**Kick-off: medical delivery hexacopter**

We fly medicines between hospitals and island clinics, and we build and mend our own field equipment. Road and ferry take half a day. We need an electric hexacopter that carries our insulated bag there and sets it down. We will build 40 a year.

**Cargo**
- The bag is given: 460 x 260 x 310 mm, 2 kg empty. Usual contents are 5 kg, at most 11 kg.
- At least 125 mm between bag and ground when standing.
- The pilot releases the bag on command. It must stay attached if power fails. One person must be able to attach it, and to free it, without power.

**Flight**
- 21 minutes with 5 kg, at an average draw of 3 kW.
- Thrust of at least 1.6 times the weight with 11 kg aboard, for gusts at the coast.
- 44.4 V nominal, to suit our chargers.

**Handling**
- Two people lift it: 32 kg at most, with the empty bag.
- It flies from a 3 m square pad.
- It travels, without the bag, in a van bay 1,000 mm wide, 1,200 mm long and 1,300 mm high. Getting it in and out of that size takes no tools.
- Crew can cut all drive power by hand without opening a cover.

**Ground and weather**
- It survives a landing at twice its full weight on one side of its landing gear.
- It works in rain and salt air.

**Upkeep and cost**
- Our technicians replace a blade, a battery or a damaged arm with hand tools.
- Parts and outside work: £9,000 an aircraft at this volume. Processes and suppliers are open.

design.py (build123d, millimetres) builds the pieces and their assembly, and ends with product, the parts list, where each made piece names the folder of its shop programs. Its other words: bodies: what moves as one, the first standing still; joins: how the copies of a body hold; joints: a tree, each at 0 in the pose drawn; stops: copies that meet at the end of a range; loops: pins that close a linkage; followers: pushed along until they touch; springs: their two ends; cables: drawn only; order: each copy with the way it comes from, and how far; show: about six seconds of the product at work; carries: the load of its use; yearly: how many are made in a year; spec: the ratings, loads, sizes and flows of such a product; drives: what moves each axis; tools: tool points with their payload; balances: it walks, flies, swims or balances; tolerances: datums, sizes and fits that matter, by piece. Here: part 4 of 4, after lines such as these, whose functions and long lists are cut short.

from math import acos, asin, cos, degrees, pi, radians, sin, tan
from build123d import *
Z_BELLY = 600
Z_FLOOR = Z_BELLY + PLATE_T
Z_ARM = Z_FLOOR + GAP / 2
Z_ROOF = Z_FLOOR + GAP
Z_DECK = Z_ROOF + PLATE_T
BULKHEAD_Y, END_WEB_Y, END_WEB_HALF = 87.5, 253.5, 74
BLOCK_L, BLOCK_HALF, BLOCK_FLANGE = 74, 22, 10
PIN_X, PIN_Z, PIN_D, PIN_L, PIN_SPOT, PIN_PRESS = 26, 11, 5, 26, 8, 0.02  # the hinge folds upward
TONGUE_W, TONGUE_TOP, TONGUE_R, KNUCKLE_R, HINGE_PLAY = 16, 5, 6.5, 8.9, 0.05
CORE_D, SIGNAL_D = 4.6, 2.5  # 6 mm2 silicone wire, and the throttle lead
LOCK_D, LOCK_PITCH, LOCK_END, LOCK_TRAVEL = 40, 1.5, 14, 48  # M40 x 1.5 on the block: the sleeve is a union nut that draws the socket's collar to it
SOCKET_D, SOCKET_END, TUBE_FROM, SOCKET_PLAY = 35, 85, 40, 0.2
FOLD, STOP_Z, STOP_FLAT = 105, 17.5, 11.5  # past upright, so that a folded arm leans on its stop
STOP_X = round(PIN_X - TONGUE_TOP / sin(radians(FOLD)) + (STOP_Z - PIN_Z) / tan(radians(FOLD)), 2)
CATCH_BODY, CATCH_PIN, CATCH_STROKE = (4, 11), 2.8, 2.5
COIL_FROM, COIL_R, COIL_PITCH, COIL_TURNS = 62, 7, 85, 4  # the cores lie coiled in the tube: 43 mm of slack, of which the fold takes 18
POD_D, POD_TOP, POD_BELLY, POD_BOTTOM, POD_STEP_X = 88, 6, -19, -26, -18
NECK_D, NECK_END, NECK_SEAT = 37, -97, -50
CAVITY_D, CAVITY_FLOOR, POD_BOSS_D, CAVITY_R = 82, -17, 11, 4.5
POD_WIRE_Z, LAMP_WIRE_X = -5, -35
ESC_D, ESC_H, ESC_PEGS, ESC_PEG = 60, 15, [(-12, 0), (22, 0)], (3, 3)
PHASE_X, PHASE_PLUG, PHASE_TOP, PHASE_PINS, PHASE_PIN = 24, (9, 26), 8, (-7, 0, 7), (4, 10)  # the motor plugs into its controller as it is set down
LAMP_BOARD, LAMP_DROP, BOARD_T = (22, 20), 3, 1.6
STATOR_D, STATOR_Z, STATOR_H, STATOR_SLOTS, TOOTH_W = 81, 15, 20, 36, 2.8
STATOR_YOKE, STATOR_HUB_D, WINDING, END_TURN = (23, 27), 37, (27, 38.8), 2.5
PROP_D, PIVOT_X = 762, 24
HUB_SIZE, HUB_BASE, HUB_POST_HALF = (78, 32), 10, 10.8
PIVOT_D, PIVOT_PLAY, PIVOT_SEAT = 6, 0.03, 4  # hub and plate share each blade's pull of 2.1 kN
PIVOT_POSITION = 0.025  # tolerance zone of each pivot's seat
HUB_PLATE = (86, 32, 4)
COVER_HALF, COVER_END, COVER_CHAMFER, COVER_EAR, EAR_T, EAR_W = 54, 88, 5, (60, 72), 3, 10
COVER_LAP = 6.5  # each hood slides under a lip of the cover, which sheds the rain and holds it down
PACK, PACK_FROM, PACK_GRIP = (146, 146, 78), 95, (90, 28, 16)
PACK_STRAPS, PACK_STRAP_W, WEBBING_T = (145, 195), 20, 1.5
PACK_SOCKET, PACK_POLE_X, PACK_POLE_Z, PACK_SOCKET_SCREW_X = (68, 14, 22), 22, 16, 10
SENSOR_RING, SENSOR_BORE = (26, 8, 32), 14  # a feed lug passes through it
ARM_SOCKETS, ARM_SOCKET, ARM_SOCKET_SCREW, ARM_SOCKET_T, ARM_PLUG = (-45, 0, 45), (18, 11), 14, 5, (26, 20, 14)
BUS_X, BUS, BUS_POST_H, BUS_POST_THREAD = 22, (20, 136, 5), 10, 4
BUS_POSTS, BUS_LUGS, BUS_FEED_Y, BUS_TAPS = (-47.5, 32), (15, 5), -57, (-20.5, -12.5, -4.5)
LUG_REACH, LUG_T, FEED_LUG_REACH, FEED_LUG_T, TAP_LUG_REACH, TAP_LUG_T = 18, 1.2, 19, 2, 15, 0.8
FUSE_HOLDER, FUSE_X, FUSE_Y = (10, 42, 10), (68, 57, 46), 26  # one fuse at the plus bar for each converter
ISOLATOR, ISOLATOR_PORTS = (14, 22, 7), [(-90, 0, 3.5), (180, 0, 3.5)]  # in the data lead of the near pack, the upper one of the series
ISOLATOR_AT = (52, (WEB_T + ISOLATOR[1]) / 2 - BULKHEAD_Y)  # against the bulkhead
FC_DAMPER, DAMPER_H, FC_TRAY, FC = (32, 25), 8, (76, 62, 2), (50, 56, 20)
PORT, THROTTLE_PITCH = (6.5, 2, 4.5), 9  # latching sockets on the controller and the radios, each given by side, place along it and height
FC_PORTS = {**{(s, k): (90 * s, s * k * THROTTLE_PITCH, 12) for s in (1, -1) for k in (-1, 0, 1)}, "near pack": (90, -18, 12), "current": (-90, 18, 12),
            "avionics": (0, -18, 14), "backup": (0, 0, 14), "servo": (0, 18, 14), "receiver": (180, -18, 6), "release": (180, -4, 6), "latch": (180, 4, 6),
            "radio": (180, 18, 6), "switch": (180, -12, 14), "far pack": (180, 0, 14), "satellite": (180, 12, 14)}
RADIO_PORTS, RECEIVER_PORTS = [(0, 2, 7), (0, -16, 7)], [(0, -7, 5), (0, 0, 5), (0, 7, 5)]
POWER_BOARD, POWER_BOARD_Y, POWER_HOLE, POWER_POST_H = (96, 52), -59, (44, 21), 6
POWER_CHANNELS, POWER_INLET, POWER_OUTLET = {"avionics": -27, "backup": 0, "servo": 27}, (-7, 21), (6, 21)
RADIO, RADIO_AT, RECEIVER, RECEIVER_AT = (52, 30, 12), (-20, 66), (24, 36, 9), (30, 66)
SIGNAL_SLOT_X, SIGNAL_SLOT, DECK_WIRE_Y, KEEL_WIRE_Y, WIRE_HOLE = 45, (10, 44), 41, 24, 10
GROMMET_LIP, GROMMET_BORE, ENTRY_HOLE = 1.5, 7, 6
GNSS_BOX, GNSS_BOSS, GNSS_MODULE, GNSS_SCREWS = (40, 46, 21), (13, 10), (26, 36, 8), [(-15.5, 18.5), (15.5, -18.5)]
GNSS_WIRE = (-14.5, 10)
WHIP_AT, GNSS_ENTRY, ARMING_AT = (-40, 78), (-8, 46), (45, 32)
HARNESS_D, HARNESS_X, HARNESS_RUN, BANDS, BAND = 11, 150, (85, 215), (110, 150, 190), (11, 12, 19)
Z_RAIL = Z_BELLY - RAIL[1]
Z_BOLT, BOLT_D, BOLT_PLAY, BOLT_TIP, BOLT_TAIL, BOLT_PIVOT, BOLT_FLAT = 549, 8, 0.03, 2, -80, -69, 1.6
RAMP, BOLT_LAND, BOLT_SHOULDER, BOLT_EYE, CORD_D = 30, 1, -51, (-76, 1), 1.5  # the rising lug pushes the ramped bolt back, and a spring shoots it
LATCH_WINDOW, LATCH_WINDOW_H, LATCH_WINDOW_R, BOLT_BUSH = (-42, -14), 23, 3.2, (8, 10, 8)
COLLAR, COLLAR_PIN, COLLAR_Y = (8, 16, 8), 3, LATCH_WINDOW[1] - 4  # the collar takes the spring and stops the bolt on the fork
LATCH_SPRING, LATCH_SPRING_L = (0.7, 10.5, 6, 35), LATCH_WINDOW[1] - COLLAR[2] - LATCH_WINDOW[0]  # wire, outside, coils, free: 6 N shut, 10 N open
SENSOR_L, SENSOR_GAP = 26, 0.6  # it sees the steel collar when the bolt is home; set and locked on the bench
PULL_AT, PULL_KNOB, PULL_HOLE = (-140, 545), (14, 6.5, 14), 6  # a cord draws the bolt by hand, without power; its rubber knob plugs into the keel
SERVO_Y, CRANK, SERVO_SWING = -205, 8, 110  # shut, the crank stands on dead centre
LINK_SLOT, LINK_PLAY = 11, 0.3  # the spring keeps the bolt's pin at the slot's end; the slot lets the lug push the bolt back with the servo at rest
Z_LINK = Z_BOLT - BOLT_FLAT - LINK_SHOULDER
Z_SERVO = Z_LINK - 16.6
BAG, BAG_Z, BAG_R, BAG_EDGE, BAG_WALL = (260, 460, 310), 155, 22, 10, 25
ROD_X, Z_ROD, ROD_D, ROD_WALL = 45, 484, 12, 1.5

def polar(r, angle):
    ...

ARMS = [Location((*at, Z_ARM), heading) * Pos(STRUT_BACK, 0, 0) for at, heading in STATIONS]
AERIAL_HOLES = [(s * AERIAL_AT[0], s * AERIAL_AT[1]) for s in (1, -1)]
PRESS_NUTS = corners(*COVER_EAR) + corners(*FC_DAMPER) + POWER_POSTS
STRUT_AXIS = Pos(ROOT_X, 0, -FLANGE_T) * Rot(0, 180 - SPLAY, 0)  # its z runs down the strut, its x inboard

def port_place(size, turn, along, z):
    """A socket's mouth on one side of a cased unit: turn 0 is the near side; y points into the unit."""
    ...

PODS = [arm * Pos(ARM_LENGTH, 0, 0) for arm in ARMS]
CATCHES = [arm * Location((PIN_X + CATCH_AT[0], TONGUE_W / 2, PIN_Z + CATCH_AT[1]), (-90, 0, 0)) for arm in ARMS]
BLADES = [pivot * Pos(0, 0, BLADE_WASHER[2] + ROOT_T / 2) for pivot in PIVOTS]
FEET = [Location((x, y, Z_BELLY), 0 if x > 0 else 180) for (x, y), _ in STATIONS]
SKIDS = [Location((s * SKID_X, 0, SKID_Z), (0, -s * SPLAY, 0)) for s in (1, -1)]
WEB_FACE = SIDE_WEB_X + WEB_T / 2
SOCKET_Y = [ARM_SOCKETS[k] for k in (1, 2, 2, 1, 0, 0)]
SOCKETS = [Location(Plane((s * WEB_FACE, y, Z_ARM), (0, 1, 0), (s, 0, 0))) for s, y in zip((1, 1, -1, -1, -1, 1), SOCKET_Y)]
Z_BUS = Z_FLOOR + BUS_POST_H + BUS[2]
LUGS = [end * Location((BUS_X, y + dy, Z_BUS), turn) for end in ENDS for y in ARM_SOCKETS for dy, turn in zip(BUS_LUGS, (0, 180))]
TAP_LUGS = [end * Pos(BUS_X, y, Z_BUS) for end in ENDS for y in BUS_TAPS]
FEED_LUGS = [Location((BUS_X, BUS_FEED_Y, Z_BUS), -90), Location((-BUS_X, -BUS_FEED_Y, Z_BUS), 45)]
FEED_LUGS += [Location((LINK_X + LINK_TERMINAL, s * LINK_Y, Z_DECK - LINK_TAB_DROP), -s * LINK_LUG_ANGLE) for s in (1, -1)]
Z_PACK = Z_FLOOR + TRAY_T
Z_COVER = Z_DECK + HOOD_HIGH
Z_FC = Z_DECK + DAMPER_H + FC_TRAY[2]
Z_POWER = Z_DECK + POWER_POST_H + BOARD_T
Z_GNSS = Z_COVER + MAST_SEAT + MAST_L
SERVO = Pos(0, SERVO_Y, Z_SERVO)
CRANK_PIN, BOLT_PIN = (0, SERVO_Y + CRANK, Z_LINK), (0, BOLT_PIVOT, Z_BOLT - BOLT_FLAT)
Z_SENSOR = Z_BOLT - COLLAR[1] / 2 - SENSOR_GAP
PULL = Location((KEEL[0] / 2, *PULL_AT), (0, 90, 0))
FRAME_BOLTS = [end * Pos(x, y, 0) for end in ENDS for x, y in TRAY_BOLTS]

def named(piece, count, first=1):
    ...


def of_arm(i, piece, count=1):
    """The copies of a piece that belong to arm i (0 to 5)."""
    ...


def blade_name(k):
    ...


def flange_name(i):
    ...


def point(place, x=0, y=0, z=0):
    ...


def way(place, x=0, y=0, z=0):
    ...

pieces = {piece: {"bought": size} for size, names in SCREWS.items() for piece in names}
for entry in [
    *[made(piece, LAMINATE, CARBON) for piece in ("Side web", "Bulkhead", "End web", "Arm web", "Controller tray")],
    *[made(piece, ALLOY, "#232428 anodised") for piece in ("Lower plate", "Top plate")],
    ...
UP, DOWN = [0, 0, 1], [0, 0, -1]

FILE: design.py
def put(copies, direction=UP, travel=60, **more):
    return {"put": [copies] if isinstance(copies, str) else copies, "from": direction, "travel": travel, **more}


def group(name, first, *steps):
    return {"group": name, "steps": [{"put": [first]}, *steps]}


bodies, joints, stops, followers, drives, joins = {"frame": []}, [], [], [], [], []
hinge_steps, root_steps, arm_steps, propeller_steps, gear_steps = [], [], [], [], []
for i, (arm, pod, foot) in enumerate(zip(ARMS, PODS, FEET)):
    n, out, left, right = i + 1, way(arm, x=1), way(arm, y=1), way(arm, y=-1)
    outers, inners = of_arm(i, "Bearing outer ring", 2), of_arm(i, "Bearing inner ring", 2)
    bodies[f"arm {n}"] = [f"{piece}-{n}" for piece in ("Tube socket", "Catch body", "Arm tube", "Pod body", "Pod peg", "Speed controller", "Cage", "Lamp lens", "Lamp board",
                                                         "Lamp grommet", "Motor base", "Stator core", "Stator winding", "Phase plug")]
    bushes, dowels, shims = of_arm(i, "Cable bush", 3), of_arm(i, "Block dowel", 4), of_arm(i, "Shaft shim", 2)
    bodies[f"arm {n}"] += outers + bushes[2:] + of_arm(i, "Tube peg", 2) + of_arm(i, "Clamp screw", 4) + of_arm(i, "Cage screw", 3) + of_arm(i, "Lens screw", 2) + of_arm(i, "Motor screw", 4)
    bodies[f"sleeve {n}"], bodies[f"catch {n}"] = [f"Lock sleeve-{n}"], [f"Catch pin-{n}"]
    bodies[f"rotor {n}"] = [f"{piece}-{n}" for piece in ("Rotor shaft", "Bell cap", "Magnet ring", "Preload spring", "Shaft circlip", "Propeller hub", "Hub plate")]
    bodies[f"rotor {n}"] += inners + shims + of_arm(i, "Hub screw", 4) + of_arm(i, "Blade pivot", 2) + of_arm(i, "Blade washer", 4) + of_arm(i, "Wave washer", 2)
    unlocked = 360 * LOCK_TRAVEL / LOCK_PITCH
    joints += [
        {"name": f"fold {n}", "type": "hinge", "on": "frame", "moves": f"arm {n}", "at": point(arm, PIN_X, 0, PIN_Z), "axis": right, "range": [0, FOLD], "after": {f"lock {n}": unlocked},
         "holds_by": [f"Catch pin-{n}", f"Hinge block-{n}"]},
        {"name": f"catch {n}", "type": "slide", "on": f"arm {n}", "moves": f"catch {n}", "at": point(CATCHES[i]), "axis": left, "range": [0, CATCH_STROKE - HINGE_PLAY]},
        {"name": f"lock {n}", "type": "screw", "on": f"arm {n}", "moves": f"sleeve {n}", "at": point(arm), "axis": out, "pitch": LOCK_PITCH, "range": [0, unlocked], "comes_out": True,
         "holds_by": [f"Lock ring-{n}", f"Lock sleeve-{n}"]},  # it leaves its thread after six turns and slides the rest of the way, captive on the tube
        {"name": f"rotor {n}", "type": "hinge", "on": f"arm {n}", "moves": f"rotor {n}", "at": point(pod, z=STATOR_Z), "axis": DOWN if i % 2 else UP}]
    stops += [{"joint": f"fold {n}", "at": angle, "between": [f"Tube socket-{n}", f"Hinge block-{n}"]} for angle in (0, FOLD)]
    stops += [{"joint": f"lock {n}", "at": 0, "between": [f"Lock sleeve-{n}", f"Tube socket-{n}"]}]
    followers += [{"joint": f"catch {n}", "between": [f"Catch pin-{n}", f"Hinge block-{n}"], "toward": 1}]
    drives += [{"joint": f"rotor {n}", "by": [f"Stator core-{n}", f"Magnet ring-{n}"], "rated": 3.5, "peak": 6.5, "speed": 4300 * 6}]
    for k in (2 * i, 2 * i + 1):
        name = f"blade {n}{'ab'[k % 2]}"
        bodies[name] = [blade_name(k)]
        joints += [{"name": name, "type": "hinge", "on": f"rotor {n}", "moves": name, "at": point(BLADES[k]), "axis": UP, "range": [-90, 90], "holds_by": [f"Blade washer-{2 * k + 2}", blade_name(k)]}]
        stops += [{"joint": name, "at": angle, "between": [blade_name(k), f"Propeller hub-{n}"]} for angle in (-90, 90)]
    joins += [[f"{a}-{n}", f"{b}-{n}", how] for a, b, how in (
        ("Hinge pin", "Hinge block", "press"), ("Arm tube", "Tube socket", "glue"), ("Pod body", "Arm tube", "clamp"), ("Speed controller", "Pod body", "glue"),
        ("Lamp grommet", "Pod body", "snap"), ("Lamp board", "Lamp lens", "glue"), ("Stator core", "Motor base", "glue"), ("Rotor shaft", "Bell cap", "press"), ("Magnet ring", "Bell cap", "glue"),
        ("Catch body", "Tube socket", "glue"), ("Phase plug", "Motor base", "glue"), ("Strut socket", "Strut", "clamp"), ("Strut", "Skid tee", "glue"), ("Arm plug", "Arm socket", "press"), ("Shaft circlip", "Rotor shaft", "snap"))]
    joins += [[ring, f"Motor base-{n}", "glue"] for ring in outers] + [[name, f"Hinge block-{n}", "press"] for name in dowels]
    joins += [[name, f"{seat}-{n}", "press"] for name, seat in zip(bushes, ("Hinge block", "Hinge block", "Pod body"))]
    hinge_steps += [group(f"socket {n}", f"Tube socket-{n}", put([f"Catch body-{n}", f"Catch pin-{n}"], left, 20)),
                    group(f"hinge {n}", f"Hinge block-{n}", put(dowels[:2]), put(dowels[2:], DOWN), put(bushes[0], way(arm, x=-1), 80), put(bushes[1], out), put(f"Lock ring-{n}", out),
                          put(f"@socket {n}", out), put(f"Hinge pin-{n}", left, 40)),
                    put(f"@hinge {n}")]
    arm_steps += [
        group(f"bell {n}", f"Bell cap-{n}", put(f"Rotor shaft-{n}"), put(f"Magnet ring-{n}", DOWN)),
        group(f"motor {n}", f"Motor base-{n}", put([outers[0], inners[0]], DOWN), put([outers[1], inners[1]]), put(f"Phase plug-{n}", DOWN), put([f"Stator core-{n}", f"Stator winding-{n}"]),
              put(shims[1]), put(f"Preload spring-{n}"), put(f"@bell {n}"), put(shims[0], DOWN), put(f"Shaft circlip-{n}", DOWN)),
        group(f"lamp {n}", f"Lamp lens-{n}", put(f"Lamp board-{n}")),
        group(f"pod {n}", f"Pod body-{n}", put(bushes[2], way(arm, x=-1)), put(f"Lamp grommet-{n}"), put(f"Speed controller-{n}"), put(f"@motor {n}"), put(of_arm(i, "Motor screw", 4), DOWN), put(f"@lamp {n}", DOWN),
              put(of_arm(i, "Lens screw", 2), DOWN), put(f"Cage-{n}", DOWN, 90), put(of_arm(i, "Cage screw", 3), DOWN)),
        put(f"Lock sleeve-{n}", out, 100), put(f"Arm tube-{n}", out, 70), put(f"Tube peg-{2 * n - 1}", left, 20), put(f"Tube peg-{2 * n}", right, 20),
        put(f"@pod {n}", out, 70), put(f"Pod peg-{n}", DOWN, 20), put(of_arm(i, "Clamp screw", 4))]
    washers = of_arm(i, "Blade washer", 4)
    propeller_steps += [put(f"Propeller hub-{n}"), put(of_arm(i, "Hub screw", 4)), put(washers[0::2]), put([blade_name(2 * i), blade_name(2 * i + 1)]), put(washers[1::2]), put(of_arm(i, "Wave washer", 2)),
                        put(f"Hub plate-{n}"), put(of_arm(i, "Blade pivot", 2))]
    root_steps += [group(f"strut root {n}", f"Strut socket-{n}", put(flange_name(i)), put(of_arm(i, "Root screw", 2))), put(f"@strut root {n}", DOWN), put(of_arm(i, "Flange screw", 2), DOWN)]
    gear_steps += [put(f"Strut-{n}", way(foot * STRUT_AXIS, z=1)), put(f"Strut clamp screw-{n}", way(foot, y=1), 25)]

FAR, NEAR, RIGHT, LEFT = [0, 1, 0], [0, -1, 0], [1, 0, 0], [-1, 0, 0]
for n, (place, tees) in enumerate(zip(SKIDS, ((6, 1, 2), (5, 4, 3))), 1):
    foams = named("Foam sleeve", 3, 3 * n - 2)
    gear_steps += [
        group(f"skid {n}", f"Skid-{n}", put(f"Skid tee-{tees[1]}", NEAR, 400), put(foams[0], NEAR, 300), put(f"Skid tee-{tees[0]}", NEAR, 80), put(foams[1], FAR, 480),
              put(f"Skid tee-{tees[2]}", FAR, 260), put(foams[2], FAR, 190), put(f"Skid tip-{n}", FAR), put(f"Skid plug-{n}", NEAR),
              put([f"Tee bolt-{k}" for k in tees], way(place, x=1)), put([f"Tee nut-{k}" for k in tees], way(place, x=-1))),
        put(f"@skid {n}", way(place, z=-1))]
    joins += [[f"Skid tip-{n}", f"Skid-{n}", "glue"], [f"Skid plug-{n}", f"Skid-{n}", "glue"], *[[foam_name, f"Skid-{n}", "press"] for foam_name in foams]]

BAG_PARTS = ["Bag-1", "Bag zip-1", "Bag lid-1", "Bag band-1", *named("Bag handle", 2)]
bodies.update({"crank": ["Servo output-1", "Servo arm-1", "Rod pivot-1"], "push rod": ["Push rod-1"], "bolt": ["Latch bolt-1", "Bolt collar-1", "Collar pin-1", "Rod pivot-2"],
               "cargo": ["Carrier yoke-1", "Lug bush-1", *named("Carrier rod", 2), *named("Carrier bar", 2), *BAG_PARTS, *named("Cross strap", 2), "Long strap-1"]})
DECK_GROMMETS = ["Deck grommet-1", *named("Slot grommet", 2)]
CARGO_DROP = BAG_Z - 2 * WEBBING_T
joints += [
    {"name": "release", "type": "hinge", "on": "frame", "moves": "crank", "at": point(SERVO), "axis": UP, "range": [0, SERVO_SWING]},
    {"name": "crank pin", "type": "hinge", "on": "crank", "moves": "push rod", "at": list(CRANK_PIN), "axis": UP},
    {"name": "latch", "type": "slide", "on": "frame", "moves": "bolt", "at": [0, 0, Z_BOLT], "axis": NEAR, "range": [0, LINK_SLOT]},
    {"name": "drop", "type": "slide", "on": "frame", "moves": "cargo", "at": [0, 0, Z_BOLT], "axis": DOWN, "range": [0, CARGO_DROP], "after": {"release": SERVO_SWING},
     "comes_out": True, "holds_by": "load"}]  # the bolt holds the cargo; once it is drawn, the cargo falls free to the ground
stops += [{"joint": "latch", "at": 0, "between": ["Bolt collar-1", "Latch fork-1"]}]
# 133 N of cargo on the bushed bolt, and its spring, ask 0.4 N m; dry and scuffed, 1.2 N m
drives += [{"joint": "release", "by": ["Servo case-1", "Servo output-1"], "rated": 0.9, "peak": 2.8, "speed": 350}]
joins += [[name, "Latch fork-1", "press"] for name in named("Bolt bush", 2)] + [["Lug bush-1", "Carrier yoke-1", "press"], ["Collar pin-1", "Latch bolt-1", "press"]]
joins += [["Pull knob-1", "Keel-1", "press"]]  # a light push fit that a hand pulls out
joins += [[nut, "Cross rail-2", "press"] for nut in named("Hanger nut", 2)]
joins += [[nut, "Top plate-1", "press"] for nut in named("Press nut", len(PRESS_NUTS))]
joins += [[nut, "Lower plate-1", "press"] for nut in named("Keel nut", 4) + named("Fork nut", 2)]
joins += [[name, panel, "snap"] for names, panel in ((named("Floor grommet", 2), "Lower plate-1"), (DECK_GROMMETS, "Top plate-1"), (["Cover grommet-1"], "Avionics cover-1")) for name in names]
joins += [[f"Hood insert-{k + 1}", f"Battery tray-{k // 2 + 1}", "press"] for k in range(4)]  # melted in
# Battery and cargo straps close by hook and loop or by buckle
joins += [[f"Battery strap-{k + 1}", f"{piece}-{k // 2 + 1}", "tie"] for k in range(4) for piece in ("Battery", "Battery tray")]
joins += [["Power link-1", link, "press"] for link in named("Link socket", 2)]  # this and the arm plugs are held by spring contacts and pull out by hand
# Flight controller, radios, current sensor, data isolator, fuse holders and gasket sit on double-sided tape and peel off
joins += [[name, "Lower plate-1", "glue"] for name in (*named("Tap fuse", 3), "Data isolator-1")] + [["Deck gasket-1", "Top plate-1", "glue"]]
joins += [[a, b, "glue"] for a, b in (("Flight controller-1", "Controller tray-1"), ("Telemetry radio-1", "Top plate-1"), ("Control receiver-1", "Top plate-1"),
                                      ("Current sensor-1", "Lower plate-1"), ("Mast-1", "Mast foot-1"), ("Mast-1", "Receiver box-1"), ("Satellite receiver-1", "Receiver box-1"))]
joins += [[rod_name, other, "glue"] for rod_name in named("Carrier rod", 2) for other in ("Carrier yoke-1", *named("Carrier bar", 2))]
joins += [[f"Cross strap-{k}", other, "tie"] for k in (1, 2) for other in ("Bag-1", f"Carrier bar-{k}")] + [["Long strap-1", "Bag band-1", "tie"]]


def web_group(n, arms, outward, inward, *more):
    return group(f"side web {n}", f"Side web-{n}", put([f"Arm socket-{k}" for k in arms], outward), put([s for k in arms for s in of_arm(k - 1, "Socket screw", 2)], inward), *more)


def tray_group(n, outward):
    return group(f"tray {n}", f"Battery tray-{n}", put(of_arm(n - 1, "Hood insert", 2), outward), put(f"Battery socket-{n}"), put(of_arm(n - 1, "Battery socket screw", 2), DOWN))


def rail_group(name, sleeves):
    hanger = [put(named("Hanger sleeve", 2), NEAR), put(named("Hanger nut", 2), FAR)] if name == "Cross rail-2" else []
    return group(name.lower(), name, put([f"Rail sleeve-{k}" for k in sleeves]), *hanger)


RAIL_GROUPS = {"Rail-1": (3, 4, 7, 8, 18, 19), "Rail-2": (1, 2, 9, 10, 17, 20), "Cross rail-1": (5, 6), "Cross rail-2": (11, 12)}
# The battery sockets come with their four main leads crimped and lugged on the bench. Every power connection is then made from above, before the deck goes on.
order = [
    {"put": ["Lower plate-1"]}, put(named("Keel nut", 4) + named("Fork nut", 2)), put(named("Floor grommet", 2)),
    *hinge_steps, put(named("Lower block screw", 12), DOWN), *root_steps,
    put(named("Frame post", 12)), put(named("Lower post screw", 12), DOWN), put(named("Insulating post", 4)), put(named("Lower bus screw", 4), DOWN),
    rail_group("Latch rail-1", (13, 14, 15, 16)), put("@latch rail-1", DOWN), put(named("Latch rail bolt", 2)), put(named("Latch rail nut", 2), DOWN),
    put(named("Control aerial", 2), DOWN), put(named("Aerial nut", 2)), put(named("Bus bar", 2)), put(named("Upper bus screw", 4)), put(named("Tap fuse", 3)),
    web_group(1, (1, 2, 6), RIGHT, LEFT), web_group(2, (3, 4, 5), LEFT, RIGHT, put(named("Link socket", 2), RIGHT), put(named("Link socket screw", 4), LEFT)),
    put("@side web 1"), put("@side web 2"), put(named("Arm web", 4)),
    tray_group(1, FAR), tray_group(2, NEAR), put("@tray 1", UP, 100), put("@tray 2", UP, 100), put("Current sensor-1"), put(named("Bulkhead", 2)), put(named("End web", 2)), put("Data isolator-1"),
    *[step for name, sleeves in RAIL_GROUPS.items() for step in (rail_group(name, sleeves), put(f"@{name.lower()}", DOWN))],
    put(named("Rail bolt", len(FRAME_BOLTS))), put(named("Rail nut", len(FRAME_BOLTS)), DOWN), put(named("Rail side screw", 2), RIGHT, 20), put(named("Rail side screw", 2, 3), LEFT, 20),
    put(named("Branch lug", len(LUGS))), put(named("Lug screw", len(LUGS))), put(named("Tap lug", len(TAP_LUGS))), put(named("Tap screw", len(TAP_LUGS))),
    put(named("Feed lug", len(FEED_LUGS))), put(named("Feed screw", len(FEED_LUGS))),
    group("deck", "Top plate-1", put(named("Press nut", len(PRESS_NUTS)), DOWN), put(DECK_GROMMETS)),
    put("@deck", UP, 80), put(named("Upper block screw", 24)), put(named("Through bolt", 12), UP, 70), put(named("Upper post screw", 12)), put("Deck gasket-1"),
    *gear_steps, *arm_steps,
    *[{"put": [f"Arm plug-{k}"], "path": [[s * 20, 0, 0], [0, ARM_SOCKETS[-1], 0], [s * 200, 0, 0]]} for k, s in ((1, 1), (4, -1))],
    put(["Arm plug-2", "Arm plug-6"], RIGHT, 220), put(["Arm plug-3", "Arm plug-5"], LEFT, 220), {"put": named("Harness band", 4 * len(BANDS)), "in_place": "wound"},
    put(named("Damper", 4)), put(named("Board post", 4)), put("Controller tray-1"), put(named("Damper screw", 4)), put("Flight controller-1"),
    put("Power board-1"), put(named("Board screw", 4)), put(["Telemetry radio-1", "Control receiver-1"]),
    group("cover", "Avionics cover-1", put("Cover grommet-1"), put("Arming switch-1", LEFT, 20), put("Switch nut-1", RIGHT), put(["Mast foot-1", "Whip antenna-1"]), put(named("Cover washer", 2), DOWN), put(named("Cover nut", 2), DOWN),
          put("Mast-1"), put("Receiver box-1"), put("Satellite receiver-1"), put("Receiver lid-1"), put(named("Lid screw", 2)), put("Satellite antenna-1")),
    put("@cover", UP, 80), put(named("Ear screw", 4)), put(named("Battery", 2), UP, 120), {"put": named("Battery strap", 4), "in_place": "threaded"},
    *[{"put": [name], "path": [[0, s * COVER_LAP, 0], [0, 0, 80]]} for name, s in zip(named("Battery hood", 2), (1, -1))], put(named("Hood screw", 2), FAR), put(named("Hood screw", 2, 3), NEAR),
    *propeller_steps,
    group("latch", "Latch fork-1", {"put": ["Bolt bush-1"], "path": [[0, -12, 0], [30, 0, 0]]}, put("Bolt bush-2", NEAR), put("Bolt collar-1", RIGHT), put("Latch spring-1", RIGHT),
          put("Latch bolt-1", NEAR, 70), put("Collar pin-1", RIGHT), put("Latch sensor-1", DOWN), put("Sensor nut-1", DOWN)),
    put("@latch", DOWN), put(named("Fork bolt", 2), DOWN),
    group("servo", "Servo box-1", put(["Servo case-1", "Servo output-1", "Servo arm-1"]), put(named("Servo screw", 4)), put("Push rod-1"), put("Rod pivot-1"),
          put("Servo hanger-1", UP, 80), put(named("Cheek screw", 3), RIGHT), put(named("Cheek screw", 3, 4), LEFT)),
    put("@servo", DOWN, 120), put(named("Hanger bolt", 2), NEAR), put("Rod pivot-2", DOWN),
    put("Keel-1", DOWN, 110), put(named("Keel washer", 4), DOWN), put(named("Keel screw", 4), DOWN), put("Pull knob-1", RIGHT, 30),
    group("carrier", "Carrier yoke-1", put("Lug bush-1", FAR), put(named("Carrier rod", 2), FAR, 220), put("Carrier bar-1", FAR), put("Carrier bar-2", NEAR)),
    {"group": "load", "steps": [{"put": BAG_PARTS}, put("@carrier"), {"put": named("Cross strap", 2), "in_place": "tied"}, {"put": ["Long strap-1"], "in_place": "tied"}]},
    put("@load", DOWN, 100, aside={name: [0, -BOLT_D, 0] for name in bodies["bolt"]}),
    put("Power link-1"),
]


def lead(d, colour, *through, body="frame"):
    """A cable through (point, direction) pairs; a third item names another body."""
    return {"d": d, "finish": f"{colour} rubber", "through": [[p[2] if len(p) > 2 else body, list(p[0]), list(p[1])] for p in through]}


def back(direction):
    return [-v for v in direction]


def port(at, size, socket):
    """A lead's end in a socket of a cased unit that stands at a place."""
    place = Pos(*at) * port_place(size, *socket)
    return point(place), way(place, y=1)


def to_controller(name):
    return port((0, 0, Z_FC), FC, FC_PORTS[name])


def leaving(end):
    return end[0], back(end[1])


def service_loop(x, y, z, r, start):
    """Three quarters of a turn, clockwise: slack to lay the cover beside the deck while its leads are plugged in."""
    return [(point(Pos(x, y, z), *polar(r, a)), (*polar(1, a - 90), 0)) for a in range(start, start - 360, -90)]


def beside(at, direction, across, up):
    return list(Vector(at) + across * Vector(0, 0, 1).cross(Vector(direction)).normalized() + Vector(0, 0, up)), direction


# Rails and what they feed:
#   44.4 V: two 6S 30 Ah packs in series through the power link (main disconnect), 25 mm2 wire, the Hall sensor and two 20 x 5 bus bars; 60 to 100 A in hover, 405 A for seconds.
#     Each pack has its own fuse. The link's leads cross, each to the farther pack, so that their loops cancel: under 0.1 uT an ampere at the compass.
#     Six branches of 2 x 6 mm2 (68 A peak) -> arm socket -> harness -> speed controller (80 A, 120 A peak) -> phase plug -> stator. No brake or encoder: sensorless.
#     Three taps of 2 x 0.75 mm2, each with a 2 A fuse at the plus bar -> a latching inlet and a converter of its own on the power board.
#   5 V avionics and 5 V backup, 3 A each: power board -> flight controller -> satellite receiver, telemetry radio, control receiver, current sensor, data isolator, latch sensor, arming switch.
#     Both leads also carry the bus voltage, divided by 18.8; each pack reports its cells and temperature on a data lead. Low voltage warns, then turns the aircraft home.
#     The far pack's minus is the controller's ground. The near pack's minus stands a pack's voltage above it, so its data lead passes through the isolator.
#   5 V servo, 3 A: power board -> the flight controller's servo rail -> release servo (2.5 A stalled).
#   5 V lamp, 60 mA: each speed controller -> its lamp board.
#   Radio: 868 MHz telemetry -> whip on the cover; 2.4 GHz control receiver -> two aerials in the keel.
#   Stopping: the arming switch and the radio kill command drop the six throttle signals; pulling the link cuts every drive.
# Each 5 V lead and signal lead has both poles and its signal cores in one sleeve, and is drawn as one cable
cables = []
Z_LUG, Z_POLE, Z_OVER = Z_BUS + 2.9, Z_PACK + PACK_POLE_Z, Z_FC + FC[2] + 5
CORES = [(CORE_D, "red", -1, (0, 2.4)), (CORE_D, "black", 1, (0, -2.4)), (SIGNAL_D, "white", 0, (3, 0))]  # its side at the hinge, and its place in the braid
for i, (arm, pod, place, y) in enumerate(zip(ARMS, PODS, SOCKETS, SOCKET_Y)):
    body, out, s = f"arm {i + 1}", way(arm, x=1), round(way(place, z=1)[0])
    fore = y // ARM_SOCKETS[-1]
    run = [(point(place, z=ARM_SOCKET_T + ARM_PLUG[0]), (s, 0, 0)), *[((s * HARNESS_X, fore * at, Z_ARM), (0, fore, 0)) for at in HARNESS_RUN if fore], (point(arm, -BLOCK_L + 5), out)]
    cables.append(lead(HARNESS_D, "black", *run, (point(arm, -BLOCK_FLANGE / 2), out)))  # the braid ends in the block; bare cores cross the hinge side by side
    for d, colour, side, lay in CORES:
        across, twist = side * (CORE_D + SIGNAL_D) / 2, 2 * pi * COIL_R / COIL_PITCH
        coil = [(point(arm, COIL_FROM + COIL_PITCH * a / 360, *polar(COIL_R, a + 90 * side - 90)), way(arm, 1, *polar(twist, a + 90 * side)), body) for a in range(0, 360 * COIL_TURNS + 1, 90)]
        cables.append(lead(d, colour, *[beside(*p, *lay) for p in run], (point(arm, 0, across), out), (point(arm, STOP_X, across), out), (point(arm, TUBE_FROM, across), out, body), *coil,
                           (point(pod, NECK_SEAT, across, POD_WIRE_Z), out, body), (point(pod, -ESC_D / 2, across, POD_WIRE_Z), out, body)))
    for v in PHASE_PINS:
        cables.append(lead(4, "black", (point(pod, PHASE_X, v, PHASE_TOP), way(pod, 1, 0, 1)), (point(pod, WINDING[0] + 1.5, v, STATOR_Z - END_TURN), way(pod, 1, 0, 1)), body=body))
    cables.append(lead(1.6, "grey", (point(pod, -ESC_D / 2, 0, CAVITY_FLOOR + 7), way(pod, -1, 0, -0.3)), (point(pod, LAMP_WIRE_X, 0, CAVITY_FLOOR + GROMMET_LIP), DOWN),
                       (point(pod, LAMP_WIRE_X, 0, POD_BELLY - LAMP_DROP), DOWN), body=body))
    pin_x, slot = s * (WEB_FACE - 13), (s * SIGNAL_SLOT_X, fore * THROTTLE_PITCH)
    near_bar, far_bar = ("red", "black")[::s]
    cables.append(lead(CORE_D, near_bar, ((s * (BUS_X + LUG_REACH), y + s * BUS_LUGS[0], Z_LUG), (s, -s * 0.1, 0)), ((pin_x, y + s * 5, Z_ARM), (s, -s * 0.1, 0))))
    cables.append(lead(CORE_D, far_bar, ((s * (LUG_REACH - BUS_X), y - s * BUS_LUGS[1], Z_LUG), (s, 0, 0)), ((s * 16, y - s * 5, Z_ARM), (s, 0, 0)), ((pin_x, y - s * 5, Z_ARM), (s, 0, 0))))
    under_tab = [((s * 52, y - fore * 12, Z_ARM + 4), (-s * 0.4, -fore, 0.4))] if fore else []
    cables.append(lead(SIGNAL_D, "white", ((s * (WEB_FACE - 10), y, Z_ARM), (-s, 0, 0)), *under_tab, ((*slot, Z_ROOF), UP), ((*slot, Z_FC - 3), UP), to_controller((s, fore))))
POLE_Y, LUG_ENDS = PACK_FROM - 4, [(point(lug, FEED_LUG_REACH, 0, 4.85), way(lug, x=1)) for lug in FEED_LUGS]
cables += [lead(8, "red", ((PACK_POLE_X, -POLE_Y, Z_POLE), FAR), leaving(LUG_ENDS[0])), lead(8, "black", LUG_ENDS[1], ((PACK_POLE_X, POLE_Y, Z_POLE), (1, 0.8, 0)))]
cables += [lead(8, colour, ((-PACK_POLE_X, s * POLE_Y, Z_POLE), (0, -s, 0)), ((-PACK_POLE_X, s * 80, Z_POLE + 1), (0, -s, 0.2)), ((x, s * 48, Z_ARM + 8), (-0.05, -s, 0)),
                ((x - 2, 0, z), (slant, -s, 0)), leaving(end))
           for s, colour, x, z, slant, end in ((1, "red", -22, Z_ARM + 16, -0.3, LUG_ENDS[3]), (-1, "black", -26, Z_ARM + 7, -0.05, LUG_ENDS[2]))]
for k, ((name, x), fuse_x) in enumerate(zip(POWER_CHANNELS.items(), FUSE_X)):
    inlet, outlet = [(x + u, POWER_BOARD_Y + v) for u, v in (POWER_INLET, POWER_OUTLET)]
    fuse_z, fuse_end, slot_y = Z_FLOOR + FUSE_HOLDER[2] / 2, FUSE_Y + FUSE_HOLDER[1] / 2, SIGNAL_SLOT[1] / 2 - 4 - 2.2 * k
    plus, minus = [[((s * SIGNAL_SLOT_X, slot_y, Z_ROOF), UP), ((s * SIGNAL_SLOT_X, slot_y, Z_FC + 10), UP), ((s * (38 + 2.2 * k), -10, Z_OVER), NEAR),
                    ((inlet[0] - s * 1.5, inlet[1], Z_POWER + 16), DOWN), ((inlet[0] - s * 1.5, inlet[1], Z_POWER), DOWN)] for s in (1, -1)]
    cables += [lead(2, "red", (point(TAP_LUGS[k], TAP_LUG_REACH, 0, 1.7), RIGHT), ((fuse_x, FUSE_Y - FUSE_HOLDER[1] / 2, fuse_z), FAR)),
               lead(2, "red", ((fuse_x, fuse_end, fuse_z), FAR), ((fuse_x, fuse_end + 14, Z_BUS + 3), UP), ((fuse_x - 3, fuse_end - 5, Z_ARM + 10), NEAR), *plus),
               lead(2, "black", (point(TAP_LUGS[k + 3], TAP_LUG_REACH, 0, 1.7), LEFT), *minus),
               lead(2.5, "#c8641e", ((*outlet, Z_POWER), UP), ((*outlet, Z_POWER + 8), UP), to_controller(name))]


def down_the_deck(name, x):
    return leaving(to_controller(name)), ((x, DECK_WIRE_Y, Z_DECK + 4), DOWN), ((x, DECK_WIRE_Y, Z_ROOF), DOWN)


def up_the_slot(s, y):
    return ((s * SIGNAL_SLOT_X, y, Z_ROOF), UP), ((s * SIGNAL_SLOT_X, y, Z_FC), UP)


RADIO_ENDS = [port((*RADIO_AT, Z_DECK), RADIO, socket) for socket in RADIO_PORTS]
RECEIVER_ENDS = [port((*RECEIVER_AT, Z_DECK), RECEIVER, socket) for socket in RECEIVER_PORTS]
ISOLATOR_ENDS = [port((*ISOLATOR_AT, Z_FLOOR), ISOLATOR, socket) for socket in ISOLATOR_PORTS]

cables += [
    lead(2, "white", ((-PACK_POLE_X - 8, 5.5 - BULKHEAD_Y, Z_FLOOR + SENSOR_RING[2]), (-0.5, 1, 1)), ((-34, -56, Z_ARM + 5), FAR), ((-38, -28, Z_ARM + 5), (-0.5, 1, 0)), *up_the_slot(-1, -15), to_controller("current")),
    lead(2, "white", ((0, -PACK_FROM, Z_POLE), FAR), ((16, -76, Z_FLOOR + 8), (1, 0.2, -0.4)), ISOLATOR_ENDS[0]),
    lead(2, "white", leaving(ISOLATOR_ENDS[1]), ((50, -36, Z_FLOOR + 5), (-0.1, 1, 0.2)), ((SIGNAL_SLOT_X, -23, Z_ARM), (-0.5, 0, 1)), *up_the_slot(1, -15), to_controller("near pack")),
    lead(2, "white", *down_the_deck("far pack", 0), ((0, 65, Z_ARM + 8), (0, 1, -0.3)), ((0, PACK_FROM, Z_POLE), FAR)),
    lead(2.5, "#c8641e", *down_the_deck("release", 3), ((0, 10, Z_ROOF - 12), NEAR), ((0, -KEEL_WIRE_Y, Z_FLOOR + 8), DOWN),
         ((0, -KEEL_WIRE_Y, Z_BELLY), DOWN), ((2, -50, Z_RAIL + 5), (0, -1, -0.1)), ((9, -150, Z_LINK + 9), NEAR), ((9, -168, Z_LINK + 9), NEAR), ((30, -190, Z_SERVO), (0.2, -0.4, -1)),
         ((22, SERVO_Y, Z_SERVO - 22), LEFT), ((10.1, SERVO_Y, Z_SERVO - 22), LEFT)),
    lead(2.5, "black", *down_the_deck("latch", -3), ((0, KEEL_WIRE_Y, Z_FLOOR + 14), DOWN), ((0, KEEL_WIRE_Y, Z_BELLY), DOWN), ((-22, KEEL_WIRE_Y, Z_BOLT), (-0.4, -0.4, -1)),
         ((-26, -14, Z_SENSOR - SENSOR_L), (0.3, -0.5, -1)), ((-10, COLLAR_Y - 4, Z_SENSOR - SENSOR_L - 10), RIGHT), ((0, COLLAR_Y, Z_SENSOR - SENSOR_L), UP)),
    lead(3, "#3a1c1c", ((2 - GNSS_MODULE[0] / 2, GNSS_WIRE[1], Z_GNSS + 9.5), (-0.8, 0, -1)), ((*GNSS_WIRE, Z_GNSS), DOWN), ((-13, 45, Z_COVER + 25), (0, 0.2, -1)), ((*GNSS_ENTRY, Z_COVER), DOWN),
         ((*GNSS_ENTRY, Z_COVER - 8), DOWN), *service_loop(-24, 60, Z_OVER - 5, 18, -90), to_controller("satellite")),
    lead(2, "black", leaving(RADIO_ENDS[1]), ((-40, 36, Z_FC + 12), UP), *service_loop(-8, 4, Z_OVER + 5, 22, 90), ((-32, 50, Z_OVER), (-0.3, 1, -0.1)), ((*WHIP_AT, Z_COVER - 8), UP)),
    lead(2.5, "white", leaving(RADIO_ENDS[0]), to_controller("radio")),
    lead(2, "white", leaving(RECEIVER_ENDS[0]), to_controller("receiver")),
    lead(2, "white", ((COVER_HALF - 19, ARMING_AT[0], Z_DECK + ARMING_AT[1]), LEFT), *service_loop(16, 62, Z_OVER, 17, -90), to_controller("switch")),
    lead(1.8, "grey", leaving(RECEIVER_ENDS[1]), ((18, 38, Z_DECK + 9), LEFT), ((6.5, DECK_WIRE_Y, Z_DECK + 2), DOWN), ((6.5, DECK_WIRE_Y, Z_ROOF), DOWN), ((30, 66, Z_ARM + 10), (1, 0.8, -0.3)),
         ((*AERIAL_HOLES[0], Z_BELLY + 8), DOWN)),
    lead(1.8, "grey", leaving(RECEIVER_ENDS[2]), ((10, 36, Z_DECK + 8), LEFT), ((-6.5, DECK_WIRE_Y, Z_DECK + 2), DOWN), ((-6.5, DECK_WIRE_Y, Z_ROOF), DOWN), ((-10, 0, Z_ROOF - 10), NEAR),
         ((-14, -50, Z_ROOF - 6), (-0.3, -1, 0)), ((*AERIAL_HOLES[1], Z_ARM), DOWN), ((*AERIAL_HOLES[1], Z_BELLY + 8), DOWN)),
    lead(CORD_D, "red", ((BOLT_D / 2, BOLT_EYE[0], Z_BOLT + BOLT_EYE[1]), (0.5, -1, 0), "bolt"), ((20, PULL_AT[0] + 20, PULL_AT[1]), (0.3, -1, 0)), (point(PULL, z=-PULL_KNOB[2]), RIGHT), (point(PULL), RIGHT))]


def spin(angle):
    return {f"rotor {n}": angle for n in range(1, 7)}


product = {
    "name": "Cargo hexacopter",
    "yearly": 40,
    "balances": True,  # it flies
    "pieces": pieces,
    "bodies": bodies,
    "joins": joins,
    "joints": joints,
    "stops": stops,
    "loops": [{"between": ["push rod", "bolt"], "at": list(BOLT_PIN), "axis": UP}],
    "followers": followers,
    "springs": [{"copy": "Latch spring-1", "from": ["frame", [0, LATCH_WINDOW[0], Z_BOLT]], "to": ["bolt", [0, LATCH_WINDOW[0] + LATCH_SPRING_L, Z_BOLT]]}],
    "drives": drives,
    "tools": [{"on": "Carrier yoke-1", "at": [0, 0, Z_ROD], "payload_kg": 11}],
    "carries": [{"on": ["Carrier yoke-1"], "newtons": 108}],
    # Both blade pivots pass through plate and hub with little play
    "tolerances": {piece: {"features": [{"at": [s * PIVOT_X, 0, z], "d": PIVOT_D, "position": PIVOT_POSITION} for s in (1, -1)]}
                   for piece, z in (("Hub plate", HUB_PLATE[2] / 2), ("Propeller hub", HUB_BASE - PIVOT_SEAT / 2))},
    "cables": cables,
    "order": order,
    "show": [{"move": spin(1440), "seconds": 2, "steady": True},
             {"move": {**spin(2160), "release": SERVO_SWING}, "seconds": 1, "steady": True},
             {"move": {**spin(2520), "drop": CARGO_DROP}, "seconds": 0.8},
             {"move": {"lock 4": unlocked}, "seconds": 0.7},
             {"move": {"blade 4a": 88, "blade 4b": -88}, "seconds": 0.6},
             {"move": {"fold 4": FOLD}, "seconds": 1.2}],
    "spec": {"grams": 25500, "volts": 44.4, "watts": 3000, "run_hours": 0.35,
             "loads": [{"on": f"Motor base-{n}", "newtons": 158, "way": UP} for n in (1, 2)]},
}
